Our college's teaching workshop looks after ponds, an outdoor pool and a small marina basin, where floating litter is fished out by hand.
We want a small solar-charged catamaran, steered by radio from the bank, that takes this litter off the water.

1. Ten boats a year, at no more than 2,500 euros each for materials, bought parts and outside work, with any tooling spread over the first ten.
2. It must collect plastic scraps, wet leaves and drinks cans 66 mm across and 115 mm long. Half-litre bottles, about 65 by 230 mm, should come aboard too.
3. It holds 2 kg of wet litter and is emptied by hand, without tools.
4. It clears a path at least 350 mm wide, at 0.5 m/s.
5. It turns round in a channel 2 m wide.
6. It runs for two hours without sun, and charges while afloat.
7. One person carries it: at most 1,000 mm long, 700 mm wide and 220 mm high, and 8 kg empty.
8. With its full load it keeps at least 30 mm of freeboard everywhere. A single hole in a hull must not sink it.
9. The operator gets a live picture and a warning of obstacles 3 m ahead. All drives stop within 2 s of losing the radio, and a stop switch is within reach from outside.
10. It will meet pool copings and ladders. Whatever stands up at the front must stay on after a 200 N knock at its top, from ahead or from outboard.
11. It lives outdoors in fresh and pool water, rain and spray. Battery and electronics must be reachable with hand tools.

# The design

**Getting a can out of the water and keeping it**

The litter sets the layout. The cheapest collector is a fixed net between the hulls, but in a 2 m channel the boat has to back one side to turn, and whatever floats in an open net then floats out again. So I lift the litter on a belt and drop it into a basket behind.

The belt could stand ahead of the bows. With hulls of 660 mm and 222 mm of shaft behind them, that leaves it about 120 mm of the permitted metre, and the belt and its rollers take about 170 mm. So it goes between the hulls. These lie on 420 mm centres, and their stems make a 420 mm mouth. Two slotted vanes lead litter from within about 3 mm of the bows to the belt's edges.

The belt climbs at 40 degrees over 172 mm between roller centres. A can of 33 mm radius stays behind a cleat higher than r(1 - cos slope), which is 33 x 0.234 = 7.7 mm here. My cleats are 15 mm high. At 60 degrees the can needs 16.5 mm and rolls back over them. At 25 degrees the belt's run ahead grows from 132 to 237 mm, and there is hardly room behind the stems for the vanes. Three cleats stand 155 mm apart, enough for a can lying lengthwise. A can on a cleat's tip needs 81 mm and has about 83 mm under the forward solar panel. Tolerances may use that up, so the panel must go higher. Lugs inside the struts that carry the panel would leave only 72 mm at the belt's edges, where an off-centre can may jam, so the lugs lie on the struts' outer faces. Their screws' heads are still inside, with 74 mm under them, but they reach in only 2.2 mm, as far as those of the struts' lower screws, which a can passes first.

If all 2 kg lay on the belt at once, the head roller would need 20 N x sin 40 x 0.018 m = 0.23 N m. A 25 mm gearmotor gives 0.5 N m at 30 rpm, and the controller limits it to 0.75 N m. The belt then moves at about 57 mm/s. The head axle runs in sealed 626 bearings above the water. The foot roller works under water, so it idles on plain acetal bushes and floods and drains freely. A strip brush wipes leaves off the return run into the basket.

**Floating level with a full basket**

I budget 5.7 kg empty, but the hulls may bring that to 6.5 kg, so I check the flotation at 6.5 kg. The waterline is then about 51 mm above the keels. The two hulls have about 0.17 m² of waterplane, so 2 kg sinks them 12 mm. The basket lies aft of the middle, which presses the sterns down another 13 mm or so. With 120 mm of depth, 120 - 51 - 12 - 13 = 44 mm is left to the gunwale at the transoms. But the scuppers open at deck level, 106 mm, which leaves 30 mm and no margin. The empty boat's trim must be worked out, and weight moved forward or the decks raised.

A watertight bulkhead closes off each motor room, and 2.2 litres of foam lie in the bows and sterns. There is no bilge pump.

**Propellers at the surface**

A rudder does little at walking pace and nothing at rest. Two propellers 420 mm apart, one ahead and one astern, turn the boat where it lies. They are about 69 mm across, and their centres sit about 43 mm above the keels, so with an empty basket more than a third of each disc is out of the water. Each then pushes sideways, and I make them a left- and right-handed pair to cancel that.

I estimate 0.06 N m and 2.4 N of thrust each at 1,000 rpm, which is 6.3 W at the shaft. A stock 28 mm planetary gearmotor is rated 0.09 N m at that speed. It drives a 4 mm stainless shaft through a flexible coupling. The shaft runs in two bronze bushes in a greased brass tube, with a lip seal inboard. A washer takes the thrust ahead and a collar takes it astern.

**Joining two hulls without a mould**

Moulded glass-fibre hulls would need a mould, paid for by ten boats, and every boss and bed bonded in by hand. At 2,500 euros each I have the hulls sintered in nylon, which also gives me bosses, beam sockets and motor beds in the same piece. Each hull is built as a bow and a stern, lapped 12 mm and bonded, then sealed and painted. The decks are flat, so they are laser-cut from 3 mm acrylic rather than printed.

The worst load on the frame comes when someone lifts the loaded boat by one hull. The other hull, at most 30 N at 326 mm, and the middle with its litter, at most 40 N at 116 mm, give 14 N m. If one 20 x 20 x 2 mm aluminium tube takes it all, the stress is 14,000/787 = 18 MPa in the plain tube, and about 22 MPa at the conveyor's screw holes. The nylon sockets are still to be worked out. Two such tubes push into sockets in the hulls and are held by stainless brackets. A flat third beam ties the bows over the decks.

The conveyor's side plates are milled acetal, which tolerates water and takes threads. Brackets, mounts and struts are cut and bent sheet; rollers, axles and bushes are turned.

**Eyes on the bows**

The distance sensor sits in a pod on the port bow and the camera on the starboard one. Acrylic decks would crack under a knocked pod, so each pod's pedestal slips over a nylon stub that rises from a thwart through a window in the deck. From outboard, 200 N at the taller pod's top has a lever of 94 mm to the stub's root: 18.8 N m over about 620 mm³ is 30 MPa. The pedestal's rim is the weak place. I expect it to yield locally, so it needs a look after any such knock. Before release it needs thicker walls or a metal band.

The pods' leads run down through the stubs in 10 mm ducts to the bays. The battery and charger are in the starboard hull and the control board in the port one. One six-core cable with M12 plugs links them behind the aft beam. Panels and belt motor plug into sealed M8 sockets. A hood over each coupling keeps slack leads off the shaft.

**Putting it together and getting back in**

Hulls are bonded, painted and leak-tested first, then fitted with their shaft lines. The conveyor is built and tensioned on the bench. The hulls go onto the two square beams, then come decks, electronics, conveyor, forward panel and pods. Battery, hatches, aft panels and basket go in last, because they come out again. To reach the battery I remove an aft panel, with four screws and a plug, and then twelve hatch screws. That is slow, but a hex driver does it.

**Check against the brief**

1. Cost: not costed, and quotes are needed first. Mould-free hulls, flat decks and stock gearmotors serve it.
2. Cans, scraps and leaves: to be tested. A can fits between the cleats and in the basket. Half-litre bottles: missed. At 230 mm they are longer than the cleat spacing and the basket, and wider than the belt if they lie across it. The hulls leave 420 - 206 = 214 mm between them, so a belt for bottles would push them apart. The permitted width leaves 700 - 626 = 74 mm for that. With today's plates and gaps the belt would be 153 + 74 = 227 mm wide, just too narrow, so they must shrink, and belt, basket and frame would all be new. I ask the buyer: is that wanted, or may bottles still be fished out by hand?
3. Payload: the weight of 2 kg is to be tested, the room for it is missed. The basket holds about 2.2 litres to its rim, and less at its low front wall, so a few cans fill it well before 2 kg. It must grow, by a volume still to be found from a weighed bucket of wet litter. Hulls and beams leave it room only upwards behind the belt, which costs some freeboard at the transoms, where there is none to spare; if that room is too small, the hulls must move apart. It tilts and lifts out without tools: met, but higher walls must still be checked against the belt motor.
4. Path: 420 mm between the stems; whether the vanes lead all of it onto the belt is to be tested. Speed: to be tested; I expect about 0.6 m/s.
5. Turning: to be tested.
6. Running time: met on calculation, 11.1 V x 7 Ah / 26 W = 3.0 h with a new pack. Three panels, 17 W together, charge it afloat.
7. Size: met, 878 x 626 x 195 mm against 1,000 x 700 x 220 mm. Mass: to be weighed; 5.7 kg is budgeted, and it may come to 6.5 kg.
8. Freeboard: about 30 mm to the deck by estimate, so not shown, and to be tested. One flooded room: I expect it to float, to be tested. But flooding the long fore room leaves that hull about 3.6 litres, foam included, for half of 8.5 kg; the boat may capsize, so the bows need more foam. Fully swamped, it is only about neutral.
9. Picture, warning and radio stop: to be tested. The sensor is rated to 4 m, and the stop is set to one second. The main switch on the starboard foredeck cuts all drives: met.
10. Knock: to be tested, with local yielding expected at the pedestal. I have worked it out for the pods only, and the forward panel stands up there too, so its frame and struts must follow.
11. Weather: seals, paint and the acetal in chlorinated water to be tested. Access with hand tools: met.

**Small basket**

The model that follows still has the small basket, and that holds up its release, as do the other changes named above. The buyer's answer on bottles should come first, as it may change the basket again.

design.py (build123d, millimetres) builds the pieces and their assembly, and ends with product, the parts list, where each made piece names the folder of its shop programs. Its other words: bodies: what moves as one, the first standing still; joins: how the copies of a body hold; joints: a tree, each at 0 in the pose drawn; couples: gears, screws, belts and cables; cables: drawn only; order: each copy with the way it comes from, and how far; show: about six seconds of the product at work; carries: the load of its use; yearly: how many are made in a year; spec: the ratings, loads, sizes and flows of such a product; drives: what moves each axis; tools: tool points with their payload; balances: it walks, flies, swims or balances. Part 1 of 4:

FILE: design.py
"""Solar catamaran that sweeps litter off the water. +x is aft, -y is port; the keels lie on z = 0, the transoms on x = 0."""
import functools
import math

from build123d import *


PORT, STARBOARD = -1, 1
SIDES = (PORT, STARBOARD)
AFT, AHEAD, UP, DOWN = (1, 0, 0), (-1, 0, 0), (0, 0, 1), (0, 0, -1)
ON = (Align.CENTER, Align.CENTER, Align.MIN)
UNDER = (Align.CENTER, Align.CENTER, Align.MAX)

# Fasteners
M3_CLEAR, M4_CLEAR = 3.4, 4.5
M3_INSERT, M4_INSERT, INSERT_L, INSERT_HOLE_L = 4, 5.6, 6, 9
SHORT_INSERT_L, SHORT_INSERT_HOLE_L = 4, 5.6
PILOT, SMALL_PILOT = 2.3, 1.7  # for thread-forming screws of 2.9 and 2.2
WASHER_T, SMALL_WASHER_T = 0.8, 0.5
BOSS_D, M4_BOSS_D = 9, 11
PRINT_GAP = 0.3

# Hull. Each waterline is two arcs: (x of its widest place, half breadth there, radius)
HULL_Y, DEPTH, CHINE_Z, WALL = 210, 120, 38, 2
GUNWALE = (-215, 103, 1010)
CHINE = (-180, 89, 1200)
KEEL = (-160, 38, 2200)
STEM_R, TRANSOM_R, TRANSOM_T = 3, 2.5, 4
SPLIT_X, LAP = -330, 12  # a hull is printed in two lengths
BULKHEAD_X, BULKHEAD_NOTCH, NOTCH_Y = -168, (24, 22), 40  # the aft bulkhead is watertight, the fore one is notched
ENTRY_D, ENTRY_FLANGE, ENTRY_LIP, ENTRY_Y, ENTRY_Z = 28, 34, 1.5, 45, 72  # the split seal of the cables in the aft bulkhead, inboard
ENTRY_PITCH, ENTRY_PAIR = 8.5, 4  # its holes for the panel's and the motor's leads lie above and below the link's
FLOORS_X, FOAM_Z = (-390, -480), 40
FOAM_X, FOAM_L, FOAM_W, FOAM_H, FOAM_TAPER = -466, 196, 94, 43, 14
STERN_FOAM, STERN_FOAM_Y, STERN_FLOOR_X = (150, 42, 50), 54, -45  # outboard of each motor

# Deck
RIM, LEDGE, LEDGE_T = 6, 20, 3
DECK_Z, DECK_T, DECK_GAP = 106, 3, 0.5
GASKET_T, GASKET_GAP = 3, 2
DECK_UNDER = DECK_Z - DECK_T
LEDGE_Z = DECK_UNDER - GASKET_GAP
SCREW_INSET, STEM_SCREW_X, PAD_D, STOP_D, DECK_CLEAR = 13, -622, 15, 8, 4
SEAMS, SEAM_LEDGE, SEAM_SCREW, SEAM_SCREWS_Y = (SPLIT_X, BULKHEAD_X), 30, 9, 26  # a flush hatch lies between the bulkheads
SCUPPERS_X, SCUPPER_D = (-62, -300), 5
DECK_WASHER_D = 9
KNOB_X, KNOB_D, KNOB_NECK, KNOB_H, KNOB_HEAD = -296, 14, 8, 11, 4
RAIL_X, RAIL_SCREWS, RAIL_W, RAIL_H, RAIL_WALL, RAIL_END = (-365, -563), 4, 10, 15, 1, 7
SPACER_D = 6
VENTS_X, VENT_HOLE, SWITCH_HOLE = (-85, -480), 12.2, 12.2  # one vent for each watertight room
# Places on the decks, as (x, inboard of the hull's middle)
LINK_AT = (-62, ENTRY_Y)
AFT_SOCKET_AT = (-45, 0)
FORE_SOCKET_AT, BELT_SOCKET_AT, SWITCH_AT = (-356, 48), (-356, 20), (-356, 48)  # two sockets to port, the switch to starboard
# Connectors: (coupling thread, thread in the deck, its pitch, flange and nut across, plug's body, its axis above the deck, its length)
M12_PLUG, M8_PLUG = (12, 16, 1.5, 20, 15, 27, 34), (8, 10, 0.75, 13, 10, 16, 22)
SOCKET_DEPTH, SOCKET_NOSE, SOCKET_NUT_T, HOLE_PLAY = 8, 5, 3, 0.2

# Cross frame
BEAM, BEAM_WALL, TUBE_CORNER = 20, 2, 0.5
AFT_BEAM, FORE_BEAM = (-46, 124, 70, 1), (-260, 116, 60, -1)  # (x, y of the pad on the hull, z, brackets aft or ahead)
SOCKET_L, SLEEVE_WALL, PAD_T = 24, 3, 9
BRACKET_LEG, BRACKET_T, BRACKET_R, BRACKET_HOLE, BRACKET_TIP_R = 20, 1.5, 1.5, 12, 3
RIVET_NUT_D, RIVET_NUT_HEAD, RIVET_NUT_L = 6, 7, 9
BOW_BEAM_W, BOW_BEAM_H, BOW_BEAM_WALL, BOW_BEAM_END = 20, 10, 1.5, 7
M3_HEAD_CLEAR, M4_HEAD_CLEAR = 6.5, 8.5  # a head goes through one wall of a tube and bears on the other
LINK_CABLE_D, LINK_CABLE_Z, UPRIGHT_Y = 7.5, 66, 103.5  # the link cable lies behind the aft beam and rises beside each hull
CABLE_TIES_Y, CABLE_TIE, CABLE_TIE_HEAD = (-75, 0, 75), (3.6, 1), (6.5, 4.5)

# Basket
BASKET_X, BASKET_W, BASKET_Z, BASKET_T = (-245, -66), 196, (20, 88), 1.6
MESH, STRAND, BASKET_RIM, SPIKE_H = 14, 2.4, 6, 8
HOOK_Y, HOOK_W, HOOK_T, HOOK_LIP, TONGUE_X, TONGUE_W = 50, 24, 3.5, 7, -264, 4
SILL_Z, SILL_W, APRON_W, APRON_LIP = 72, 184, 156, (-268, 79)  # the front wall is low, and an apron reaches from it under the return run
BASKET_TILT, BASKET_DRAW = 25, 55  # it is tilted, drawn aft from under the brush, and lifted out

# Shaft line, measured aft along the shaft from the transom
SHAFT_Z, SHAFT_SLOPE = 57, 4
PLATE, PLATE_T, PLATE_SCREWS = 46, 5, 34
BOSS_STEPS = [(28, 21), (20, 42), (23, 54)]  # (diameter, where it ends)
SPIGOT_D, TRANSOM_PAD = 16, 12
BOSS_RING, BOSS_GROOVE = (18, 3), (4.2, 2.4)  # O-ring, squeezed by a fifth; its thick cord takes up the sintered groove's tolerance
GREASER_U, GREASER_ANGLE, GREASE_HOLE = 48, 50, 1.5
TUBE_D, TUBE_BORE, TUBE_U = 12, 9, (-29, 166)
SEAT_D, SEAT_L = 9.5, 8.5
LIP_SEAL_D, LIP_SEAL_W, LIP_SEAT_L, SEAL_HEAD = 8, 2, 2.2, 3.5  # sealing ring G 4 x 8 x 2
BUSH_L, BUSH_FLANGE, BUSH_FLANGE_T = 8, 11, 1.5
BUSH_D = SEAT_D - 0.03  # bonded with retaining compound, which seals the seat and leaves the thin brass tube unstressed
SHAFT_D, SHAFT_PLAY, SHAFT_U, THREAD_L, FLAT = 4, 0.05, (-56, 222), 16, 0.4
END_FLOAT = 0.1  # set by the collar
COLLAR_D, COLLAR_L = 12, 8
DOG_D, DOG_L, DOG_SCREW, DOG_THREAD, TANG_W, TANG_H = 9, 11, 5, 2.5, 2.5, 3
DOG_SEAT_D, DOG_SEAT = 2.6, 1  # the dog's screw stands in a seat in the shaft, and holds it against the propeller's nut
COUPLING_D, COUPLING_L, COUPLING_U, COUPLING_BORE_L, COUPLING_SCREWS = 16, 23, -69, 11, (4, 19)
MOTOR_U, MOTOR_D, MOTOR_L, MOTOR_SHAFT, MOTOR_SHAFT_L, MOTOR_PILOT, MOTOR_HOLES = -75, 28, 72, 6, 17, 12, 22  # 28 mm planetary gearmotor
MOTOR_GEAR_L, MOTOR_CAN_D, MOTOR_TERMINALS = 25, 27.6, 20  # one stage on a 395 frame
MOUNT_T, MOUNT_R, MOUNT_W, MOUNT_DROP, MOUNT_TOP, MOUNT_FOOT = 2, 2, 54, 25, 15, 38
MOUNT_SLOT, MOUNT_BORE, MOUNT_TIP_R = 1.5, MOTOR_PILOT + 2, 5  # slots let the motor be set in line with its shaft
MOUNT_HOLES = [(y, -u) for y in (-21, 21) for u in (11, 29)]
GUARD_U, GUARD_R, GUARD_T, GUARD_GAP = (-71, -26), 11, 1.2, 1  # a hood keeps the slack leads off coupling, collar and shaft
GUARD_SCREW_U, GUARD_SCREW_Y, GUARD_EAR_T = -50, 18, 2
THRUST_U = TUBE_U[1] + BUSH_FLANGE_T + END_FLOAT
DOG_U = THRUST_U + WASHER_T
PROP_U = DOG_U + DOG_L
ASTERN_U = TUBE_U[0] - SEAL_HEAD - END_FLOAT
COLLAR_U = ASTERN_U - COLLAR_L
DOG_SEAT_U = DOG_U + DOG_SCREW
SHAFT_FLATS = [(SHAFT_U[0], ASTERN_U - 1)]

# Propellers: three blades, 68 across; left-handed to starboard and right-handed to port, so that their side forces cancel
BLADES, PROP_PITCH, BLADE_RAKE, BLADE_SKEW, HUB_D, HUB_L = 3, 135, 6, 4, 11, 30
BLADE = [(4, 26, 2.6), (11, 33, 2.2), (18, 34, 2), (25, 31, 1.8), (30, 25, 1.6), (33, 17, 1.4)]  # (radius, chord, thickness)
PROP_TURN = {PORT: -20, STARBOARD: -48}

# Conveyor, measured down the slope from the head roller
HEAD_X, HEAD_Z = -247, 147
SLOPE, CENTRES = 40, 172  # the foot roller's axis lies under water, the cleats stay above the keels, and a 66 mm can on a cleat's tip passes under the fore panel
FOOT_D, FOOT_WALL, FOOT_TUBE_SEAT, FOOT_SEAT_L = 40, 1.9, 37, 9  # large enough for the cleats to wrap
FOOT_PLUG_L, FOOT_DRAINS, FOOT_DRAIN_D, FOOT_DRAIN_R = 8, 5, 9, 11.5  # the roller floods and drains through its bushes
ROLLER_D, ROLLER_WALL, ROLLER_L, ROLLER_SEAT, ROLLER_SEAT_L, ROLLER_SCREW = 32, 2.4, 154, 28, 15, 7
LAGGING_T, LAGGING_L = 1, 124  # rubber grips the wet belt, and its step is the crown that centres it
PLUG_L, PLUG_RIM, PLUG_FLANGE_T, PLUG_NOSE, HEAD_FLOAT, FOOT_FLOAT = 14, 3, 2, 9, 0.25, 0.5
BELT_W, BELT_T = 153, 1
CLEATS, CLEAT_H, CLEAT_W, CLEAT_FOOT, CLEAT_TIP, CLEAT_ANGLE = 3, 15, 146, 3, 1.5, 175  # a can lies lengthwise between two cleats
BRUSH_AT, BRUSH_W, BRUSH_BACK, BRISTLE_L, BRISTLE_T = (26, -42), 152, (4, 5), 24, 1.5  # a strip brush wipes the return run, and bends under each cleat
BAR, BAR_SCREW, BAR_LUG_L, BAR_PEG_D, BAR_PEG_L, BAR_EAR = 8, 8, 10, 4, 4, 6  # the brush's bar, between an ear on each side plate
SIDE_Y, SIDE_T, SIDE_R, RELIEF_D = 80, 8, 20, 5
LEG_X, LEG_JAW, CHEEK_L = (-277, -253), 8, 80
WASH_OUT, WASH_OUT_W = (70, 110), 15  # a slot through which the inside of the belt is rinsed
BEARING_D, BEARING_W, BEARING_SHOULDER = 19, 6, 15  # 626
BEARING_SEAT = BEARING_D - 0.08  # pressed into acetal
AXLE_D, AXLE_Y, AXLE_FLAT = 6, (-105, 118), 0.5
FOOT_AXLE_D, FOOT_PLAY, FOOT_NOSE, FOOT_AXLE_Y = 8, 0.1, 12, 89
TAKE_UP, TAKE_UP_SLOT, TAKE_UP_NOSE, DRAW_SCREW_L = (-8, 3), 8.2, 22, 30  # a screw in each plate's nose draws the foot axle along its slot
HEAD_SEAT, FOOT_SEAT = ROLLER_SEAT - 0.1, FOOT_TUBE_SEAT + 0.08  # one is cemented; the other is pressed, and captive between the plates
TIE_D, TIES, TIE_TAP = 8, (50, 130), 11
LINK_D, LINK_L, LINK_Y, LINK_BORE_L, LINK_SCREWS = 19, 24, -121, 8.5, (4, 20)  # Oldham coupling
GEAR_D, GEAR_L, GEAR_SHAFT, GEAR_SHAFT_L, GEAR_HOLES, GEAR_Y = 25, 56, 4, 15, 17, -128  # 25 mm gearmotor
HOUSING_D, HOUSING_END_Y, HOUSING_FRONT, FLANGE_T, FLANGE_BORE = 30, -204, 6, 4, 24
HOUSING_WINDOW, HOUSING_WINDOW_ANGLE = (22, 25), 35
HOUSING_DRAIN, HOUSING_SEAL_SEAT = 10, 7.8
HOUSING_PILOT, HOUSING_PILOT_L = (23.6, 32), 2  # the plate's groove round its bearing, which centres the housing
FLANGE_SCREWS, FLANGE_PEG, PEG_D = [(24, -11), (24, 11)], (26, 0), 5
HOUSING_BORE, HOUSING_BORED_L = GEAR_D + 2 * PRINT_GAP, 15  # its mouth is bored smooth for the O-ring
SEAL_WASHER, SEAL_WASHER_SEAT = (3.1, 6.4, 1), (6.8, 2.8)  # under the gearmotor's screws
BREATHER_Y, BREATHER_HOLE, BREATHER_D, BREATHER_T, BREATHER_PAD = -187, 2, 8, 0.3, (10, 0.5)  # the sleeve breathes through a membrane under it
CAP_L, CAP_R, CAP_SPIGOT, CAP_SCREW = 10, 3, 13, 3.5
CAP_SPIGOT_D, CAP_BORE, CAP_BORE_L, CAP_PILOT_L = HOUSING_BORE - 0.1, 18, 6, 5  # the spigot centres the O-ring within 0.05
GLAND_THREAD, GLAND_PITCH, GLAND_THREAD_L, GLAND_TAP_L = 10, 1, 7, 9  # M10 x 1 cable gland
CAP_RING, CAP_RING_AT, O_RING_GROOVE = (22, 2), 9.5, (2.8, 1.6)  # squeezed by a fifth

# Solar panels
AFT_PANEL, AFT_PANEL_X, PANEL_T, AFT_PANEL_Z = (230, 170), -92, 2.5, 157
AFT_BOX_AT, FORE_BOX_AT, JUNCTION_BOX = (88, 62), (55, -116), (20, 24, 7)
POST, POSTS_AT = 22, [(x, y) for x in (-122, -30) for y in (-36, 36)]
CARRIER_T, CARRIER_BAR, CARRIER_TENON, CARRIER_SCREW = 3, 10, (9, 3, 12), 7  # a frame under each aft panel plugs into its posts
FRAME, FRAME_T, FRAME_R, FRAME_AT, FRAME_TILT = (200, 330), 14, 14, (-505, 0, 140), 8
FORE_PANEL, FORE_PANEL_STRINGS = (166, 290), 7
RIB_W, FRAME_FEET_Y, LUG_T = 4, 84, 8  # the ribs run over the lugs, which lie outside the struts, clear of a can on the belt
STRUT_X, STRUT_W, STRUT_T, STRUT_HOLES_Z = -416, 18, 2, (40, 70, 134)
VANE_Z, VANE_ROOT, VANE_L, VANE_ANGLE, VANE_R, STRUT_TIP_R = (30, 80), 13, (124, 105), 45, 2, 4  # its tip follows the bow's flare
VANE_SLOTS, VANE_SLOT = 6, (80, 4)  # water passes, and litter slides along them

# Bow pods
POD_X, POD_Y = -542, 228
PEDESTAL, PEDESTAL_LIFT = (30, 24, 25), 1.5  # it stands on a stub of the hull, clear of the deck
STUB, STUB_R, STUB_X, STUB_SCREW_Z = (20, 16, 16), 6, POD_X + 2, 116  # the stub rises through the deck to above the gunwale
STUB_PLAY, STUB_LEDGE, THWART_H = 1, 34, 14  # a thwart under it takes a knock on the pod into both sides of the bow
TENON, TENON_H, TENON_R = 16, 7, 1  # bonded into the pedestal
POD_KNOCK = 200  # N on a pod's top, from ahead or from outboard, when it meets a pool's coping or a ladder
DUCT_BORE, DUCT_WALL, DUCT_Z, DUCT_R, DUCT_ANGLE = 10, 1.2, 90, 14, 6  # a pod's leads are pushed through it to the bay, plugs first
SENSOR_POD, SENSOR_POD_R = (44, 42, 64), 6
CAMERA_POD, CAMERA_CORNER, CAMERA_NECK, NECK = (26, 46, 53), 12, 3, (18, 20)
SENSOR_SCREWS, CAMERA_SCREWS = [(0, -27.5), (0, 27.5)], [(-18.5, 0), (18.5, 0)]
POD_WALL, POD_BACK, COVER_T, COVER_BOSS_L, COVER_STOP_D = 2, 2.5, 3, 12, 4.5
POD_GASKET_T, POD_GASKET_GAP, COVER_LIP = 1.5, 1, 2
SENSOR_FLOOR, CAMERA_FLOOR = 9, 5  # a thick floor behind the cover's lip takes a knock from the walls into the tenon
SONAR_D, SONAR_L, SONAR_LIP, SONAR_BOARD, SONAR_HOLES, SONAR_BOARD_AT = 22, 19, (25, 1.5), (28.5, 41), (23, 35), 35  # JSN-SR04T
CAMERA_BOARD, LENS_D, LENS_L, LENS_UP, CAMERA_BOARD_AT, RADIO_H = (27, 40.5), 7, 8, 10, 10.5, 3  # ESP32-CAM
CAMERA_PILLARS, CAMERA_PAD, WINDOW_D, WINDOW_T = (22, 36), 12, 14, 1.5
AERIAL = (10, 0.5, 40)  # stuck inside the white pod, 110 mm above the water
PCB_T = 1.6

# Electrics
BAY_X, BAY_Z, BAY_HOLES = -250, 30, (110, 60)
BOARD, BOARD_R, BOARD_HOLE = (120, 70), 3, 3.2
TRAY, TRAY_T = (120, 104), 2.5
BATTERY, BATTERY_X = (69, 56, 38), -13
STRAP_W, STRAP_T, STRAP_SCREWS, STRAP_PAD_L = 16, 2, 72, 36
CHARGER, CHARGER_X, CHARGER_SCREWS, CHARGER_LIFT = (28, 48), 41, (21, 41), 6
FUSE_AT, TERMINAL_AT, TERMINAL_SCREWS = (28, 43), (24, -43), 36
SOCKETS = {"link": (53, 11.6), "port motor": (53, -12), "port panel": (44, -28), "belt motor": (34, -28), "fore panel": (-42, 28), "sonar": (-38, -28)}
AERIAL_SOCKET = (-8, 24)
SOCKET_H, CABLE_D, CORE_D, LEAD_D, COAX_D = 7, 4, 2.4, 2, 1.2


def sin(angle):
    return math.sin(math.radians(angle))


def cos(angle):
    return math.cos(math.radians(angle))


def half_breadth(x, inset=0):
    """Half the hull's breadth at the gunwale."""
    widest, half, radius = GUNWALE
    return half - radius + math.sqrt((radius - inset) ** 2 - (x - widest) ** 2)


def facing(point, way):
    """The place of a screw whose head looks that way."""
    return Location(Plane(origin=point, z_dir=way))


def grid(size):
    return [(x * size[0] / 2, y * size[1] / 2) for x in (-1, 1) for y in (-1, 1)]


def spaced(first, last, count):
    return [first + (last - first) * k / (count - 1) for k in range(count)]


def inboard(side, place):
    """A place on one hull's deck, about that hull's middle."""
    return place[0], -side * place[1]


def on_conveyor(x, z):
    """A point of the boat's side view, as (down the slope, above it)."""
    dx, dz = x - HEAD_X, z - HEAD_Z
    return -dx * cos(SLOPE) - dz * sin(SLOPE), -dx * sin(SLOPE) + dz * cos(SLOPE)


# Frames and patterns that follow from the sizes
HULL = {side: Pos(0, side * HULL_Y, 0) for side in SIDES}
SHAFT = Plane((0, 0, SHAFT_Z), x_dir=(sin(SHAFT_SLOPE), 0, cos(SHAFT_SLOPE)), z_dir=(cos(SHAFT_SLOPE), 0, -sin(SHAFT_SLOPE)))
CONVEYOR = Plane((HEAD_X, 0, HEAD_Z), x_dir=(-cos(SLOPE), 0, -sin(SLOPE)), z_dir=(0, 1, 0))
UPRIGHT = 90 + SLOPE  # straight up, as an angle about the head roller
FRAME_PLANE = Plane(FRAME_AT, x_dir=(cos(FRAME_TILT), 0, sin(FRAME_TILT)), z_dir=(-sin(FRAME_TILT), 0, cos(FRAME_TILT)))
RAIL_A, RAIL_B = (Vector(x, half_breadth(x, SCREW_INSET)) for x in RAIL_X)
RAIL_HOLES = spaced(RAIL_A, RAIL_B, RAIL_SCREWS)
RAIL_L = (RAIL_B - RAIL_A).length
BOW_BEAM_SCREW = RAIL_HOLES[2]
BOW_BEAM_X, BOW_BEAM_Y, BOW_BEAM_Z = BOW_BEAM_SCREW.X, HULL_Y - BOW_BEAM_SCREW.Y, DECK_Z + RAIL_H
SIDE_SCREWS_X = [*spaced(-SCREW_INSET, BULKHEAD_X + SEAM_SCREW, 3), *spaced(BULKHEAD_X - SEAM_SCREW, SPLIT_X + SEAM_SCREW, 4), SPLIT_X - SEAM_SCREW]
SIDE_SCREWS = [Vector(x, half_breadth(x, SCREW_INSET)) for x in SIDE_SCREWS_X]
CROSS_SCREWS = [Vector(x + way * SEAM_SCREW, SEAM_SCREWS_Y) for x in SEAMS for way in (-1, 1)]
DECK_HOLES = [(p.X, s * p.Y) for s in SIDES for p in SIDE_SCREWS + CROSS_SCREWS + RAIL_HOLES] + [(-SCREW_INSET, 0), (STUB_X, 0), (STEM_SCREW_X, 0)]
PLATE_HOLES = [(y, SHAFT_Z + z) for y, z in grid((PLATE_SCREWS, PLATE_SCREWS))]
MOUNT_SCREWS = [SHAFT.location * facing((-MOUNT_DROP, y, MOTOR_U + u), (1, 0, 0)) for y, u in MOUNT_HOLES]
GUARD_SCREWS = [SHAFT.location * facing((-MOUNT_DROP, side * GUARD_SCREW_Y, GUARD_SCREW_U), (1, 0, 0)) for side in SIDES]
BAY_BOSSES = [(BAY_X + x, y) for x, y in grid(BAY_HOLES)]
AFT_BEAM_TOP, FORE_BEAM_TOP = (beam[2] + BEAM / 2 for beam in (AFT_BEAM, FORE_BEAM))
LINK_CABLE_X = AFT_BEAM[0] + BEAM / 2 + 4.5
POST_H, TENON_ACROSS = AFT_PANEL_Z - CARRIER_T - DECK_Z, POST - 2 * (POD_WALL + PRINT_GAP)
TENON_INSERT = facing((0, TENON_ACROSS / 2, -CARRIER_SCREW), (0, 1, 0))
STRUT_Y = SIDE_Y - STRUT_T
CAMERA_PAD_AT = CAMERA_BOARD_AT + PCB_T + RADIO_H
PEDESTAL_TOP, STUB_TOP, POD_OUT = DECK_Z + PEDESTAL[2], DECK_Z + STUB[2], POD_Y - HULL_Y
DUCT = {side: Pos(POD_X, side * POD_OUT) * Rot(0, 0, side * DUCT_ANGLE) for side in SIDES}  # from under the stub toward the bulkhead's outer notch
DUCT_L = SPLIT_X - POD_X - 1
BAR_HOLES = [(BRUSH_AT[0] + along, BRUSH_AT[1] - BAR / 2) for along in (0, BAR_SCREW)]  # for its peg and its screw
ROLLER_SCREWS_Y = [side * (ROLLER_L / 2 - ROLLER_SCREW) for side in SIDES]
AXLE_FLATS = [(AXLE_Y[0], AXLE_Y[0] + 8)] + [(y - 4, y + 4) for y in ROLLER_SCREWS_Y]
TAKE_UP_ENDS = [CENTRES + end for end in TAKE_UP]
LAGGED_D = ROLLER_D + 2 * LAGGING_T
BELT_R, FOOT_R = LAGGED_D / 2 + BELT_T, FOOT_D / 2 + BELT_T
BELT_LEAN = math.degrees(math.asin((BELT_R - FOOT_R) / CENTRES))
BELT_TURNS = [(0, BELT_R, 90 - BELT_LEAN, 180 + 2 * BELT_LEAN), (CENTRES, FOOT_R, BELT_LEAN - 90, 180 - 2 * BELT_LEAN)]  # (where, radius, from, through)
BELT_RUN = CENTRES * cos(BELT_LEAN)
BELT_L = sum(radius * math.radians(through) + BELT_RUN for _, radius, _, through in BELT_TURNS)
STRAP_Z = TRAY_T + BATTERY[2] + GASKET_GAP


# ---------------------------------------------------------------- hulls

def waterline(line, inset=0, transom=None):
    """The hull's outline at one height, drawn in by inset."""
    widest, half, radius = line
    reach, stern = radius - inset, -(inset if transom is None else transom)
    stem = (widest - math.sqrt(reach ** 2 - (radius - half) ** 2), 0)
    corner = half - radius + math.sqrt(reach ** 2 - (stern - widest) ** 2)
    with BuildSketch() as outline:
        with BuildLine():
            Line((stern, -corner), (stern, corner))
            RadiusArc((stern, corner), stem, -reach)
            RadiusArc(stem, (stern, -corner), -reach)
        make_face()
        fillet(outline.vertices().sort_by(Axis.X)[0], STEM_R)
    return outline.sketch


def deck_opening(inset, pad):
    """The four openings inside the deck's ledge, which crosses under each seam and at the pod's stub, and widens to a pad at each screw."""
    with BuildSketch() as opening:
        add(waterline(GUNWALE, inset))
        with Locations(DECK_HOLES):
            Circle(pad / 2, mode=Mode.SUBTRACT)
        with Locations([(x, 0) for x in SEAMS]):
            Rectangle(SEAM_LEDGE, 2 * GUNWALE[1], mode=Mode.SUBTRACT)
        with Locations((STUB_X, 0)):
            Rectangle(STUB_LEDGE, 2 * GUNWALE[1], mode=Mode.SUBTRACT)
    return Sketch(opening.faces().sort_by(SortBy.AREA)[-4:])


def stub_outline(side, play=0):
    """The stub that carries a pod, about its hull's middle."""
    with BuildSketch() as outline:
        with Locations((STUB_X, side * POD_OUT)):
            RectangleRounded(STUB[0] + 2 * play, STUB[1] + 2 * play, STUB_R + play)
    return outline.sketch


@functools.cache
def hull_skin():
    with BuildPart() as skin:
        loft([Pos(0, 0, z) * waterline(line) for line, z in ((KEEL, 0), (CHINE, CHINE_Z), (GUNWALE, DEPTH))], ruled=True)
        fillet(skin.edges().filter_by_position(Axis.X, -1, 1).filter_by_position(Axis.Z, 1, DEPTH - 1), TRANSOM_R)
    return skin.part


@functools.cache
def hull_room(wall):
    """The room inside the skin, up to the deck's ledge."""
    with BuildPart() as room:
        levels = ((KEEL, wall, wall / 4), (CHINE, CHINE_Z + wall, wall), (GUNWALE, DEPTH, wall))
        loft([Pos(0, 0, z) * waterline(line, inset, TRANSOM_T) for line, z, inset in levels], ruled=True)
        split(bisect_by=Plane.XY.offset(LEDGE_Z - LEDGE_T), keep=Keep.BOTTOM)
    return room.part


def hull_length(keep, room):
    """The hull on one side of the split: skin, bulwark, ledge, and a boss with a stop for each deck screw."""
    holes = [p for p in DECK_HOLES if (p[0] > SPLIT_X) == (keep == Keep.TOP)]
    with BuildPart() as hull:
        add(hull_skin())
        split(bisect_by=Plane.YZ.offset(SPLIT_X), keep=keep)
        add(room, mode=Mode.SUBTRACT)
        extrude(Pos(0, 0, LEDGE_Z) * waterline(GUNWALE, RIM), DEPTH, dir=UP, mode=Mode.SUBTRACT)
        extrude(Pos(0, 0, LEDGE_Z) * deck_opening(LEDGE, PAD_D), LEDGE_T, dir=DOWN, mode=Mode.SUBTRACT)
        with Locations([(x, y, DECK_UNDER) for x, y in holes]):
            Cylinder(STOP_D / 2, INSERT_HOLE_L + WALL, align=UNDER)
            Hole(M3_INSERT / 2, INSERT_HOLE_L)
    return hull.part


@functools.cache
def make_port_bow():
    breadth = 2 * GUNWALE[1]
    with BuildPart() as room:
        add(hull_room(WALL))
        with Locations([(x, 0, 0) for x in FLOORS_X]):  # two floors carry the foam
            Box(WALL, breadth, FOAM_Z, align=ON, mode=Mode.SUBTRACT)
        with Locations((STUB_X, 0, LEDGE_Z)):  # the thwart
            Box(STUB[0], breadth, THWART_H, align=UNDER, mode=Mode.SUBTRACT)
    with BuildLine(Plane(DUCT[PORT] * Plane.XZ.location)) as way:
        FilletPolyline((0, STUB_TOP), (0, DUCT_Z), (DUCT_L, DUCT_Z), radius=DUCT_R)
    with BuildPart() as bow:
        add(hull_length(Keep.BOTTOM, room.part))
        extrude(Pos(0, 0, LEDGE_Z) * stub_outline(PORT), STUB_TOP - LEDGE_Z)
        chamfer(bow.edges().group_by(Axis.Z)[-1], 0.5)
        with Locations(DUCT[PORT] * Pos(DUCT_L - LAP / 2, 0, DUCT_Z)):  # the duct's end hangs from the ledge
            Box(LAP / 2, 2 * WALL, LEDGE_Z - DUCT_Z - 1, align=ON)
        for radius, mode in ((DUCT_BORE / 2 + DUCT_WALL, Mode.ADD), (DUCT_BORE / 2, Mode.SUBTRACT)):
            with BuildSketch(Plane(DUCT[PORT]).offset(STUB_TOP)):
                Circle(radius)
            sweep(path=way.wire(), mode=mode)
        with Locations(facing((STUB_X + STUB[0] / 2, -POD_OUT, STUB_SCREW_Z), AFT)):  # blind
            Hole(M3_INSERT / 2, SHORT_INSERT_HOLE_L)
    return bow.part


def make_starboard_bow():
    with BuildPart() as bow:
        add(mirror(make_port_bow(), Plane.XZ, mode=Mode.PRIVATE))
    return bow.part


@functools.cache
def make_port_stern():
    breadth = 2 * GUNWALE[1]
    beams = [(x, HULL_Y - y, z, way) for x, y, z, way in (AFT_BEAM, FORE_BEAM)]
    with BuildPart() as room:
        add(hull_room(WALL))
        split(bisect_by=Plane.YZ.offset(SPLIT_X + WALL))
        with Locations((BULKHEAD_X, 0, 0)):
            Box(WALL, breadth, DEPTH, align=ON, mode=Mode.SUBTRACT)
        with Locations((-TRANSOM_PAD / 2, 0, SHAFT_Z)):
            Box(TRANSOM_PAD, PLATE, PLATE, mode=Mode.SUBTRACT)
        with Locations((STERN_FLOOR_X, -STERN_FOAM_Y, 0)):  # a floor under the foam
            Box(WALL, STERN_FOAM[1], FOAM_Z, align=ON, mode=Mode.SUBTRACT)
        # motor beds, and posts for the shaft's guard
        for y in sorted({y for y, _ in MOUNT_HOLES}):
            with Locations(SHAFT.location * facing((-MOUNT_DROP, y, MOTOR_U + MOUNT_T - MOUNT_FOOT / 2), (1, 0, 0))):
                Box(MOUNT_FOOT, BOSS_D, SHAFT_Z, align=UNDER, mode=Mode.SUBTRACT)
        with Locations(GUARD_SCREWS):
            Cylinder(BOSS_D / 2, SHAFT_Z, align=UNDER, mode=Mode.SUBTRACT)
        with Locations(BAY_BOSSES):
            Cylinder(BOSS_D / 2, BAY_Z, align=ON, mode=Mode.SUBTRACT)
        # blind sleeves for the beams and bosses for their brackets
        for x, pad, z, way in beams:
            with BuildSketch(Plane.XZ.offset(SOCKET_L + SLEEVE_WALL - pad)):
                with Locations((x, z)):
                    RectangleRounded(BEAM + 2 * (SLEEVE_WALL + PRINT_GAP), BEAM + 2 * (SLEEVE_WALL + PRINT_GAP), SLEEVE_WALL)
            extrude(amount=-2 * SOCKET_L, mode=Mode.SUBTRACT)
            with Locations((x + way * BEAM, pad - INSERT_HOLE_L - 2 * WALL, z)):
                Box(BEAM - 2, SOCKET_L, M4_BOSS_D, align=(Align.CENTER, Align.MIN, Align.CENTER), mode=Mode.SUBTRACT)
    with BuildPart() as lap:  # the lip over which the bow is bonded
        add(hull_room(WALL + PRINT_GAP))
        with Locations((SPLIT_X - LAP, 0, 0)):
            Box(LAP + 1, breadth, DECK_UNDER - INSERT_HOLE_L - 2 * WALL, align=(Align.MIN, Align.CENTER, Align.MIN), mode=Mode.INTERSECT)
        add(hull_room(2 * WALL), mode=Mode.SUBTRACT)
    with BuildPart() as stern:
        add(hull_length(Keep.TOP, room.part))
        add(lap.part)
        for x, pad, z, way in beams:
            with BuildSketch(Plane.XZ.offset(-pad)):
                with Locations((x + way * (BEAM + BRACKET_LEG) / 2, z)):
                    Rectangle(BRACKET_LEG, BEAM)
            extrude(amount=PAD_T)
            with Locations(facing((x, pad - SOCKET_L, z), (0, 1, 0))):
                Box(BEAM + 2 * PRINT_GAP, BEAM + 2 * PRINT_GAP, 2 * SOCKET_L, align=ON, mode=Mode.SUBTRACT)
            with Locations(facing((x + way * (BEAM / 2 + BRACKET_HOLE), pad, z), (0, 1, 0))):
                Hole(M4_INSERT / 2, INSERT_HOLE_L)
        with Locations([(SPLIT_X, side * NOTCH_Y, LEDGE_Z - LEDGE_T) for side in SIDES]):  # the bow's leads lie in these notches
            Box(4 * WALL, *BULKHEAD_NOTCH, align=UNDER, mode=Mode.SUBTRACT)
        with Locations(facing((BULKHEAD_X, ENTRY_Y, ENTRY_Z), AFT)):
            Hole(ENTRY_D / 2, WALL)
        with Locations([facing((x, half_breadth(x), DECK_Z + SCUPPER_D / 2 - 1), (0, 1, 0)) for x in SCUPPERS_X]):  # spray runs off inboard
            Hole(SCUPPER_D / 2, 2 * RIM)
        with Locations(SHAFT.location):
            Hole(SPIGOT_D / 2 + PRINT_GAP, 2 * TRANSOM_PAD)
        with Locations([facing((0, y, z), AFT) for y, z in PLATE_HOLES] + MOUNT_SCREWS + GUARD_SCREWS + [Pos(x, y, BAY_Z) for x, y in BAY_BOSSES]):
            Hole(M3_INSERT / 2, INSERT_HOLE_L)
    return stern.part


def make_starboard_stern():
    with BuildPart() as stern:
        add(mirror(make_port_stern(), Plane.XZ, mode=Mode.PRIVATE))
    return stern.part


def make_buoyancy_block():
    with BuildPart() as block:
        with BuildSketch():
            Trapezoid(FOAM_W + FOAM_L * sin(FOAM_TAPER) / cos(FOAM_TAPER), FOAM_L, 90 - FOAM_TAPER, rotation=90)
        extrude(amount=FOAM_H)
    return block.part


def make_stern_block():
    with BuildPart() as block:
        Box(*STERN_FOAM, align=(Align.MIN, Align.CENTER, Align.MIN))
    return block.part


def deck(fore, aft, holes=()):
    """A length of deck, with its screw holes and others: (place, diameter)."""
    with BuildPart() as plate:
        with BuildSketch():
            add(waterline(GUNWALE, RIM + DECK_GAP))
            with Locations(((fore + aft) / 2, 0)):
                Rectangle(aft - fore - 2 * DECK_GAP, 2 * GUNWALE[1], mode=Mode.INTERSECT)
            for place, d in [*holes, *[(p, DECK_CLEAR) for p in DECK_HOLES if fore < p[0] < aft]]:
                with Locations(place):
                    Circle(d / 2, mode=Mode.SUBTRACT)
        extrude(amount=DECK_T)
    return plate.part


def socket_hole(side, place, kind):
    return inboard(side, place), kind[1] + HOLE_PLAY


def foredeck(side, holes):
    with BuildPart() as plate:
        add(deck(2 * SPLIT_X, SPLIT_X, [*holes, ((VENTS_X[1], 0), VENT_HOLE)]))
        extrude(stub_outline(side, STUB_PLAY), DECK_T, mode=Mode.SUBTRACT)
    return plate.part


def afterdeck(side):
    return deck(BULKHEAD_X, 0, [socket_hole(side, LINK_AT, M12_PLUG), socket_hole(side, AFT_SOCKET_AT, M8_PLUG), ((VENTS_X[0], 0), VENT_HOLE),
                                *[(p, M4_CLEAR) for p in POSTS_AT]])


def make_port_foredeck():
    return foredeck(PORT, [socket_hole(PORT, place, M8_PLUG) for place in (FORE_SOCKET_AT, BELT_SOCKET_AT)])


def make_starboard_foredeck():
    return foredeck(STARBOARD, [(inboard(STARBOARD, SWITCH_AT), SWITCH_HOLE)])


def make_hatch():
    return deck(*SEAMS, [((KNOB_X, 0), M3_CLEAR)])


def make_hatch_knob():
    with BuildPart() as knob:
        revolve(turned((0, 0), (KNOB_D - 3, 0), (KNOB_NECK, 2), (KNOB_NECK, KNOB_H - KNOB_HEAD - 1), (KNOB_D, KNOB_H - KNOB_HEAD), (KNOB_D, KNOB_H), (0, KNOB_H)), Axis.Z)
        fillet(knob.edges().filter_by(GeomType.CIRCLE).sort_by(Axis.Z)[-1], 2)
        Cylinder(PILOT / 2, KNOB_H - 2, align=ON, mode=Mode.SUBTRACT)
    return knob.part


def make_port_afterdeck():
    return afterdeck(PORT)


def make_starboard_afterdeck():
    return afterdeck(STARBOARD)


def make_deck_gasket():  # squeezed by a third
    """It also seals all round the pod's stub; it is turned over for the starboard hull."""
    with BuildPart() as gasket:
        with BuildSketch():
            add(waterline(GUNWALE, RIM + DECK_GAP))
            add(deck_opening(LEDGE, PAD_D), mode=Mode.SUBTRACT)
            add(stub_outline(PORT, PRINT_GAP), mode=Mode.SUBTRACT)
            with Locations(DECK_HOLES):
                Circle(STOP_D / 2 + PRINT_GAP, mode=Mode.SUBTRACT)
        extrude(amount=GASKET_T)
    return gasket.part


# ---------------------------------------------------------------- cross frame and basket

def box_tube(plane, width, height, wall, length):
    with BuildPart() as tube:
        with BuildSketch(plane):
            RectangleRounded(width, height, TUBE_CORNER)
            Rectangle(width - 2 * wall, height - 2 * wall, mode=Mode.SUBTRACT)
        extrude(amount=length / 2, both=True)
    return tube.part


def cross_beam(pad, way):
    """A square tube, drilled in one side for the brackets' rivet nuts."""
    with BuildPart() as beam:
        add(box_tube(Plane.XZ, BEAM, BEAM, BEAM_WALL, 2 * (pad + SOCKET_L)))
        with Locations([facing((way * BEAM / 2, side * (pad - BRACKET_HOLE), 0), (way, 0, 0)) for side in SIDES]):
            CounterSinkHole(RIVET_NUT_D / 2, RIVET_NUT_HEAD / 2, 2 * BEAM_WALL, 90)
    return beam.part


def make_aft_beam():
    return cross_beam(AFT_BEAM[1], AFT_BEAM[3])


def make_fore_beam():
    with BuildPart() as beam:
        add(cross_beam(FORE_BEAM[1], FORE_BEAM[3]))
        with Locations([facing((0, side * (SIDE_Y + SIDE_T / 2), -BEAM / 2), DOWN) for side in SIDES]):
            CounterBoreHole(M4_CLEAR / 2, M4_HEAD_CLEAR / 2, BEAM / 2)
    return beam.part


def make_bow_beam():
    with BuildPart() as beam:
        add(box_tube(Plane.XZ, BOW_BEAM_W, BOW_BEAM_H, BOW_BEAM_WALL, 2 * (BOW_BEAM_Y + BOW_BEAM_END)))
        for y, d, way in ((BOW_BEAM_Y, DECK_CLEAR, UP), (FRAME_FEET_Y, M3_CLEAR, DOWN)):
            with Locations([facing((0, side * y, way[2] * BOW_BEAM_H / 2), way) for side in SIDES]):
                CounterBoreHole(d / 2, M3_HEAD_CLEAR / 2, BOW_BEAM_H / 2)
    return beam.part


def make_bow_rail():
    with BuildPart() as rail:
        add(box_tube(Plane.YZ, RAIL_W, RAIL_H, RAIL_WALL, RAIL_L + 2 * RAIL_END))
        with Locations([(x, 0, RAIL_H / 2) for x in spaced(-RAIL_L / 2, RAIL_L / 2, RAIL_SCREWS)]):
            CounterBoreHole(DECK_CLEAR / 2, M3_HEAD_CLEAR / 2, RAIL_H / 2)
    return rail.part


def bent_angle(first, second, thickness, radius):
    """The section of an angle whose legs run along +x and +y from its outer corner."""
    with BuildSketch() as section:
        Polygon((0, 0), (first, 0), (first, thickness), (thickness, thickness), (thickness, second), (0, second), align=None)
        fillet(section.vertices().sort_by_distance((thickness, thickness))[0], radius)
        fillet(section.vertices().sort_by_distance((0, 0))[0], radius + thickness)
    return section.sketch


def make_beam_bracket():
    with BuildPart() as bracket:
        extrude(bent_angle(BRACKET_LEG, BRACKET_LEG, BRACKET_T, BRACKET_R), BEAM / 2, both=True)
        tips = bracket.edges().filter_by(GeomType.LINE).filter_by(lambda e: abs(e.length - BRACKET_T) < 0.01)
        fillet(tips, BRACKET_TIP_R)
        with Locations(facing((BRACKET_HOLE, 0, 0), (0, 1, 0)), facing((0, BRACKET_HOLE, 0), AFT)):
            Hole(M4_CLEAR / 2, 2 * BRACKET_T)
    return bracket.part


def make_basket():
    """Two hooks straddle the aft beam and two tongues under the apron lie on the fore beam, so that it tilts out from under the belt."""
    length, height = BASKET_X[1] - BASKET_X[0], BASKET_Z[1] - BASKET_Z[0]
    middle, beam_top, seat = sum(BASKET_X) / 2, AFT_BEAM_TOP - BASKET_Z[0], FORE_BEAM_TOP - BASKET_Z[0]
    along, across, rows = length // MESH - 1, BASKET_W // MESH - 1, (height - 2 * BASKET_RIM) // MESH
    eye, root, lip, tip = MESH * cos(45) - STRAND, length / 2 - BASKET_T, beam_top - HOOK_LIP, TONGUE_X - middle
    sill, brim = Vector(-root, SILL_Z - BASKET_Z[0]), Vector(APRON_LIP) - Vector(middle, BASKET_Z[0])
    near, far = (AFT_BEAM[0] - middle + way * (BEAM / 2 + 2 * PRINT_GAP) for way in (-1, 1))
    with BuildPart() as basket:
        Box(length, BASKET_W, height, align=ON)
        with Locations((0, 0, BASKET_T)):
            Box(length - 2 * BASKET_T, BASKET_W - 2 * BASKET_T, height - BASKET_T - BASKET_RIM, align=ON, mode=Mode.SUBTRACT)
            Box(length - 4 * BASKET_T, BASKET_W - 4 * BASKET_T, height, align=ON, mode=Mode.SUBTRACT)
        with Locations((0, 0, height)), GridLocations(MESH, BASKET_W - 2 * BASKET_T, along, 2):  # strands stand above the rim
            Cone(STRAND / 2, STRAND / 3, SPIKE_H, align=ON)
        for wall, columns in ((Plane.XZ, along), (Plane.YZ, across)):  # diamond mesh in the walls
            eyes = GridLocations(MESH, MESH, columns, rows).locations + GridLocations(MESH, MESH, columns - 1, rows - 1).locations
            with Locations([wall.location * Pos(0, height / 2 - 2) * place for place in eyes]):
                Box(eye, eye, BASKET_W + 1, rotation=(0, 0, 45), mode=Mode.SUBTRACT)
        with GridLocations(MESH, MESH, along, across):
            Box(MESH - 2 * STRAND, MESH - 2 * STRAND, 2 * BASKET_T, mode=Mode.SUBTRACT)
        with BuildSketch(*[Plane.XZ.offset(side * HOOK_Y) for side in SIDES]):
            Polygon((root, lip), (near - 1, lip), (near, beam_top), (far, beam_top), (far + 1, lip), (far + HOOK_T, lip),
                    (far + HOOK_T, beam_top + HOOK_T), (root, beam_top + 2 * HOOK_T), align=None)
        extrude(amount=HOOK_W / 2, both=True)
        # the low sill in the front wall, the apron and its tongues
        with Locations((sill.X, 0, sill.Y)):
            Box(BASKET_RIM, SILL_W, height, align=ON, mode=Mode.SUBTRACT)
            Box(2 * BASKET_T, BASKET_W, BASKET_RIM, align=UNDER)
        under = Vector(0, BASKET_T)
        for places, width, section in (([0], APRON_W, (sill, brim, brim - under, sill - under)),
                                       ([-HOOK_Y, HOOK_Y], TONGUE_W, (sill, brim, brim - under, (tip, seat), (sill.X, seat)))):
            with BuildSketch(*[Plane.XZ.offset(y) for y in places]):
                Polygon(*section, align=None)
            extrude(amount=width / 2, both=True)
    return basket.part


# ---------------------------------------------------------------- shaft lines

def turned(*profile):
    """A half section of (diameter, z) points, to revolve about z."""
    with BuildSketch(Plane.XZ) as section:
        Polygon(*[(d / 2, z) for d, z in profile], align=None)
    return section.sketch


def radial(radius, z):
    """The place of a radial screw or hole, on +x."""
    return facing((radius, 0, z), (1, 0, 0))


def make_stern_boss():
    """The square plate lies on the transom, its stepped sleeve on the shaft line, which is z here."""
    transom = Plane(Rot(0, SHAFT_SLOPE, 0))
    (big, big_end), (neck, neck_end), (collar, end) = BOSS_STEPS
    with BuildPart() as boss:
        revolve(turned((0, -TRANSOM_PAD), (SPIGOT_D - 1, -TRANSOM_PAD), (SPIGOT_D, 0.5 - TRANSOM_PAD), (SPIGOT_D, PLATE_T / 2), (big, PLATE_T / 2),
                       (big, big_end - 3), (neck, big_end), (neck, neck_end - 1.5), (collar, neck_end), (collar, end - 2), (collar - 4, end), (0, end)), Axis.Z)
        with BuildSketch(transom):
            RectangleRounded(PLATE, PLATE, 1.5)
            with GridLocations(PLATE_SCREWS, PLATE_SCREWS, 2, 2):
                Circle(M3_CLEAR / 2, mode=Mode.SUBTRACT)
        extrude(amount=PLATE_T)
        with BuildSketch(transom):  # the O-ring's groove
            Circle(BOSS_RING[0] / 2 + BOSS_GROOVE[0])
            Circle(BOSS_RING[0] / 2, mode=Mode.SUBTRACT)
        extrude(amount=BOSS_GROOVE[1], mode=Mode.SUBTRACT)
        Hole(TUBE_D / 2 + PRINT_GAP / 2)
        with Locations((0, 0, -TRANSOM_PAD)):
            Cone(TUBE_D / 2 + 0.6, TUBE_D / 2, 0.6, align=ON, mode=Mode.SUBTRACT)
        with Locations(Rot(0, 0, GREASER_ANGLE) * radial(collar / 2, GREASER_U)):
            Hole(M3_INSERT / 2, collar / 2)
    return boss.part


def ring(bore, outside, length):
    with BuildPart() as part:
        Cylinder(outside / 2, length, align=ON)
        Hole(bore / 2)
    return part.part


def make_stern_tube():
    fore, aft = TUBE_U
    with BuildPart() as tube:
        revolve(turned((SEAT_D, fore), (TUBE_D, fore), (TUBE_D, aft), (SEAT_D, aft), (SEAT_D, aft - SEAT_L), (TUBE_BORE, aft - SEAT_L),
                       (TUBE_BORE, fore + SEAT_L), (SEAT_D, fore + SEAT_L)), Axis.Z)
        rims = tube.edges().filter_by(GeomType.CIRCLE).group_by(Axis.Z)
        chamfer(rims[0] + rims[-1], 0.3)
        with Locations(radial(TUBE_D / 2, GREASER_U)):  # grease goes in here, under the screw in the boss's collar
            Hole(GREASE_HOLE / 2, TUBE_D / 2)
    return tube.part


def make_shaft_bush():
    with BuildPart() as bush:
        Cylinder(BUSH_FLANGE / 2, BUSH_FLANGE_T, align=UNDER)
        Cylinder(BUSH_D / 2, BUSH_L, align=ON)
        Hole(SHAFT_D / 2)
        rims = bush.edges().filter_by(GeomType.CIRCLE).group_by(Axis.Z)
        chamfer(rims[-1] + rims[0].sort_by(SortBy.RADIUS)[:1], 0.3)
    return bush.part

def make_seal_bush():
    """The inboard bush. Its head holds the lip seal outside the greased length, and takes the collar's thrust going astern."""
    floor = LIP_SEAT_L - SEAL_HEAD
    with BuildPart() as bush:
        revolve(turned((SHAFT_D, BUSH_L), (SHAFT_D, floor), (LIP_SEAL_D, floor), (LIP_SEAL_D, -SEAL_HEAD), (TUBE_D, -SEAL_HEAD), (TUBE_D, 0),
                       (BUSH_D, 0), (BUSH_D, BUSH_L)), Axis.Z)
        rims = bush.edges().filter_by(GeomType.CIRCLE).group_by(Axis.Z)
        chamfer(rims[-1] + rims[0].sort_by(SortBy.RADIUS)[:1], 0.3)
    return bush.part


def cut_flats(flats, level):
    """Flats for set screws, on +x of the shaft that is being built."""
    for start, end in flats:
        with Locations((level, 0, start)):
            Box(5, 10, end - start, align=(Align.MIN, Align.CENTER, Align.MIN), mode=Mode.SUBTRACT)


def make_propeller_shaft():
    fore, aft = SHAFT_U
    with BuildPart() as shaft:
        with Locations((0, 0, fore)):
            Cylinder((SHAFT_D - SHAFT_PLAY) / 2, aft - fore, align=ON)
        with Locations((0, 0, aft)):
            Cylinder(SHAFT_D / 2, THREAD_L, align=UNDER)  # M4
        ends = shaft.edges().filter_by(GeomType.CIRCLE).sort_by(Axis.Z)
        chamfer([ends[0], ends[-1]], 0.5)
        cut_flats(SHAFT_FLATS, SHAFT_D / 2 - FLAT)
        with Locations(radial(SHAFT_D / 2, DOG_SEAT_U)):
            Hole(DOG_SEAT_D / 2, DOG_SEAT)
    return shaft.part


def make_shaft_collar():
    with BuildPart() as collar:
        add(ring(SHAFT_D, COLLAR_D, COLLAR_L))
        chamfer(collar.edges().filter_by(GeomType.CIRCLE), 0.3)
        with Locations(radial(COLLAR_D / 2, COLLAR_L / 2)):
            Hole(1.5, COLLAR_D / 2)
    return collar.part


def make_drive_dog():
    with BuildPart() as dog:
        add(ring(SHAFT_D, DOG_D, DOG_L + TANG_H))
        chamfer(dog.edges().filter_by(GeomType.CIRCLE), 0.3)
        with Locations([(0, side * (DOG_D + TANG_W) / 2, DOG_L) for side in SIDES]):  # two tangs are left
            Box(DOG_D, DOG_D, TANG_H, align=ON, mode=Mode.SUBTRACT)
        with Locations(radial(DOG_D / 2, DOG_SCREW)):
            Hole(DOG_THREAD / 2, DOG_D / 2)
    return dog.part


@functools.cache
def make_propeller():
    with BuildPart() as blade:
        for radius, chord, thickness in BLADE:
            span, angle = radius / BLADE[-1][0], math.degrees(math.atan2(PROP_PITCH, 2 * math.pi * radius))
            with BuildSketch(Plane.YZ.offset(radius)):
                with Locations(Pos(0, HUB_L / 2 - 1 + BLADE_RAKE * span) * Rot(0, 0, -angle) * Pos(-BLADE_SKEW * span ** 2, 0)):
                    SlotOverall(chord, thickness)
        loft()
    with BuildPart() as propeller:
        revolve(turned((0, 0), (HUB_D + 1, 0), (HUB_D + 1, HUB_L / 2), (HUB_D - 1, HUB_L - 2), (HUB_D - 3, HUB_L), (0, HUB_L)), Axis.Z)
        with PolarLocations(0, BLADES):
            add(blade.part)
        Hole(SHAFT_D / 2 + PRINT_GAP / 2)
        Box(DOG_D + 2 * PRINT_GAP, TANG_W + PRINT_GAP, TANG_H + 0.5, align=ON, mode=Mode.SUBTRACT)  # the dog's slot
    return propeller.part


def make_right_hand_propeller():
    with BuildPart() as propeller:
        add(mirror(make_propeller(), Plane.XZ, mode=Mode.PRIVATE))
    return propeller.part


def make_motor_mount():
    """The motor's face lies on z = 0, its axis on z; the foot runs forward under it."""
    with BuildPart() as mount:
        section = bent_angle(MOUNT_DROP + MOUNT_TOP, MOUNT_FOOT, MOUNT_T, MOUNT_R)
        extrude(Plane((-MOUNT_DROP, 0, MOUNT_T), x_dir=(1, 0, 0), z_dir=(0, 1, 0)) * section, MOUNT_W / 2, both=True)
        tips = mount.edges().filter_by(GeomType.LINE).filter_by(lambda e: abs(e.length - MOUNT_T) < 0.01)
        fillet(tips, MOUNT_TIP_R)
        Hole(MOUNT_BORE / 2, 2 * MOUNT_T)
        for plane, places in ((Plane.XY, [(0, side * MOTOR_HOLES / 2) for side in SIDES]), (Plane.YZ.offset(-MOUNT_DROP), MOUNT_HOLES)):
            with BuildSketch(plane):
                with Locations(places):
                    SlotCenterToCenter(MOUNT_SLOT, M3_CLEAR)
            extrude(amount=MOUNT_T, mode=Mode.SUBTRACT)
    return mount.part


def arch(radius):
    """Round the shaft line, and straight down to the level of the motor's beds."""
    with BuildSketch() as outline:
        Circle(radius)
        Rectangle(MOUNT_DROP, 2 * radius, align=(Align.MAX, Align.CENTER))
    return outline.sketch


def make_shaft_guard():
    """A hood from the motor's mount to the stern tube, which its end wall straddles."""
    fore, aft = GUARD_U
    with BuildPart() as guard:
        extrude(Pos(0, 0, fore) * arch(GUARD_R + GUARD_T), aft - fore)
        with BuildSketch(Plane.YZ.offset(-MOUNT_DROP)):
            with Locations((0, GUARD_SCREW_U)):
                SlotCenterToCenter(2 * GUARD_SCREW_Y, BOSS_D)
                with GridLocations(2 * GUARD_SCREW_Y, 0, 2, 1):
                    Circle(M3_CLEAR / 2, mode=Mode.SUBTRACT)
        extrude(amount=GUARD_EAR_T)
        extrude(Pos(0, 0, fore) * arch(GUARD_R), aft - fore - GUARD_T, mode=Mode.SUBTRACT)
        extrude(Pos(0, 0, fore) * arch(TUBE_D / 2 + GUARD_GAP), aft - fore, mode=Mode.SUBTRACT)
    return guard.part


# ---------------------------------------------------------------- conveyor

def round_rollers(head, foot):
    """The outline that wraps a circle on each roller's axis."""
    lean = math.degrees(math.asin((head - foot) / CENTRES))
    (a, b), (c, d) = (head * sin(lean), head * cos(lean)), (CENTRES + foot * sin(lean), foot * cos(lean))
    with BuildSketch() as outline:
        with BuildLine():
            ThreePointArc((a, b), (-head, 0), (a, -b))
            Line((a, -b), (c, -d))
            ThreePointArc((c, -d), (CENTRES + foot, 0), (c, d))
            Line((c, d), (a, b))
        make_face()
    return outline.sketch


def upright_at(x, z):
    """A place in the boat's side view, on a side plate: its x looks ahead and its y up."""
    return Pos(on_conveyor(x, z)) * Rot(0, 0, SLOPE)


def side_plate_outline():
    """The port plate, with a leg whose jaw sits against the fore beam, an ear for the brush, and a cheek that walls the belt in at the waterline."""
    with BuildSketch() as outline:
        Circle(SIDE_R)
        Rectangle(CENTRES + TAKE_UP_NOSE, 2 * SIDE_R, align=(Align.MIN, Align.CENTER))
        with Locations(upright_at(LEG_X[1], FORE_BEAM_TOP - LEG_JAW)):
            Rectangle(LEG_X[1] - LEG_X[0], HEAD_Z - FORE_BEAM_TOP - LEG_JAW, align=Align.MIN)
        (peg, level), (screw, _) = BAR_HOLES
        with Locations((peg - BAR_EAR, level - BAR_EAR)):
            Rectangle(screw - peg + 2 * BAR_EAR, BAR_EAR - level, align=Align.MIN)
        nose = STRUT_X - STRUT_W / 2
        Polygon(*[on_conveyor(x, z) for x, z in ((nose + CHEEK_L, VANE_Z[1]), (nose + CHEEK_L / 2, VANE_Z[0]), (nose, VANE_Z[0]), (nose, VANE_Z[1]))], align=None)
        fillet(outline.vertices().filter_by(lambda v: v.X > 1), 3)
        with Locations(upright_at(FORE_BEAM[0], FORE_BEAM[2])):
            Rectangle(BEAM + PRINT_GAP, BEAM, mode=Mode.SUBTRACT)
            with Locations((BEAM / 2 - 1.5, BEAM / 2 - 1.5)):
                Circle(RELIEF_D / 2, mode=Mode.SUBTRACT)
    return outline.sketch


def side_plate(for_motor):
    """The inner face lies on z = 0; the holes of 4 are tapped M4."""
    with BuildPart() as plate:
        extrude(side_plate_outline(), SIDE_T, dir=DOWN)
        CounterBoreHole(BEARING_SHOULDER / 2, BEARING_SEAT / 2, BEARING_W)
        chamfer(plate.edges().filter_by(GeomType.CIRCLE).filter_by(lambda e: abs(e.radius - BEARING_SEAT / 2) < 0.01).sort_by(Axis.Z)[-1], 0.3)
        with Locations([(s, 0) for s in TIES]):
            Hole(M4_CLEAR / 2)
        for place, d in zip(BAR_HOLES, (BAR_PEG_D, M3_CLEAR)):
            with Locations(place):
                Hole(d / 2)
        with BuildSketch():
            for (start, end), width in ((TAKE_UP_ENDS, TAKE_UP_SLOT), (WASH_OUT, WASH_OUT_W)):
                SlotCenterPoint(((start + end) / 2, 0), (end, 0), width)
        extrude(amount=-SIDE_T, mode=Mode.SUBTRACT)
        with Locations(facing((CENTRES + TAKE_UP_NOSE, 0, -SIDE_T / 2), (1, 0, 0))):
            Hole(M3_CLEAR / 2, TAKE_UP_NOSE)
        with Locations([on_conveyor(STRUT_X, z) for z in STRUT_HOLES_Z[:2]] + FLANGE_SCREWS * for_motor):
            Hole(2)
        if for_motor:
            with Locations(FLANGE_PEG):
                Hole(PEG_D / 2)
            with Locations((0, 0, -SIDE_T)):
                add(ring(*HOUSING_PILOT, HOUSING_PILOT_L), mode=Mode.SUBTRACT)
        with Locations(facing((*on_conveyor(FORE_BEAM[0], FORE_BEAM_TOP), -SIDE_T / 2), (sin(SLOPE), -cos(SLOPE), 0))):
            Cylinder(2, TIE_TAP + 1, align=UNDER, mode=Mode.SUBTRACT)
            Cylinder(1.65, TIE_TAP + 4, align=UNDER, mode=Mode.SUBTRACT)
    return plate.part


def make_port_side_plate():
    return side_plate(True)


def make_starboard_side_plate():
    with BuildPart() as plate:
        add(mirror(side_plate(False), Plane.XZ, mode=Mode.PRIVATE))
    return plate.part


def bored_tube(d, wall, seat, seat_l):
    with BuildPart() as tube:
        Cylinder(d / 2, ROLLER_L)
        Hole(d / 2 - wall)
        with Locations([(0, 0, side * ROLLER_L / 2) for side in SIDES]):
            Hole(seat / 2, seat_l)
        rims = tube.edges().filter_by(GeomType.CIRCLE).group_by(Axis.Z)
        chamfer(rims[0] + rims[-1], 0.3)
    return tube.part


def make_roller_tube():
    with BuildPart() as tube:
        add(bored_tube(ROLLER_D, ROLLER_WALL, ROLLER_SEAT, ROLLER_SEAT_L))
        with Locations([radial(ROLLER_D / 2, y) for y in ROLLER_SCREWS_Y]):  # for the set screws
            Hole(M4_CLEAR / 2, 2 * ROLLER_WALL)
    return tube.part


def make_foot_tube():
    return bored_tube(FOOT_D, FOOT_WALL, FOOT_TUBE_SEAT, FOOT_SEAT_L)


def roller_end(roller, seat, length, bore, nose, play):
    """A plug whose flange keeps the belt on track; its shoulder lies on z = 0."""
    back, flange = ROLLER_L / 2 - SIDE_Y + play, roller + 2 * PLUG_RIM
    with BuildPart() as plug:
        revolve(turned((bore, back), (nose, back), (nose, -PLUG_FLANGE_T), (flange, -PLUG_FLANGE_T), (flange, 0), (seat, 0),
                       (seat, length), (bore, length)), Axis.Z)
        chamfer(plug.edges().filter_by(GeomType.CIRCLE).group_by(Axis.Z)[-1], 0.5)
    return plug.part


def make_head_plug():
    with BuildPart() as plug:
        add(roller_end(LAGGED_D, HEAD_SEAT, PLUG_L, AXLE_D, PLUG_NOSE, HEAD_FLOAT))
        with Locations(radial(ROLLER_SEAT / 2, ROLLER_SCREW)):
            Hole(2, ROLLER_SEAT / 2)
    return plug.part


def make_foot_bush():
    with BuildPart() as bush:
        add(roller_end(FOOT_D, FOOT_SEAT, FOOT_PLUG_L, FOOT_AXLE_D, FOOT_NOSE, FOOT_FLOAT))
        with PolarLocations(FOOT_DRAIN_R, FOOT_DRAINS):
            Hole(FOOT_DRAIN_D / 2)
    return bush.part


def make_head_axle():
    with BuildPart() as axle:
        with Locations((0, 0, AXLE_Y[0])):
            Cylinder(AXLE_D / 2, AXLE_Y[1] - AXLE_Y[0], align=ON)
        chamfer(axle.edges().filter_by(GeomType.CIRCLE), 0.5)
        cut_flats(AXLE_FLATS, AXLE_D / 2 - AXLE_FLAT)
    return axle.part
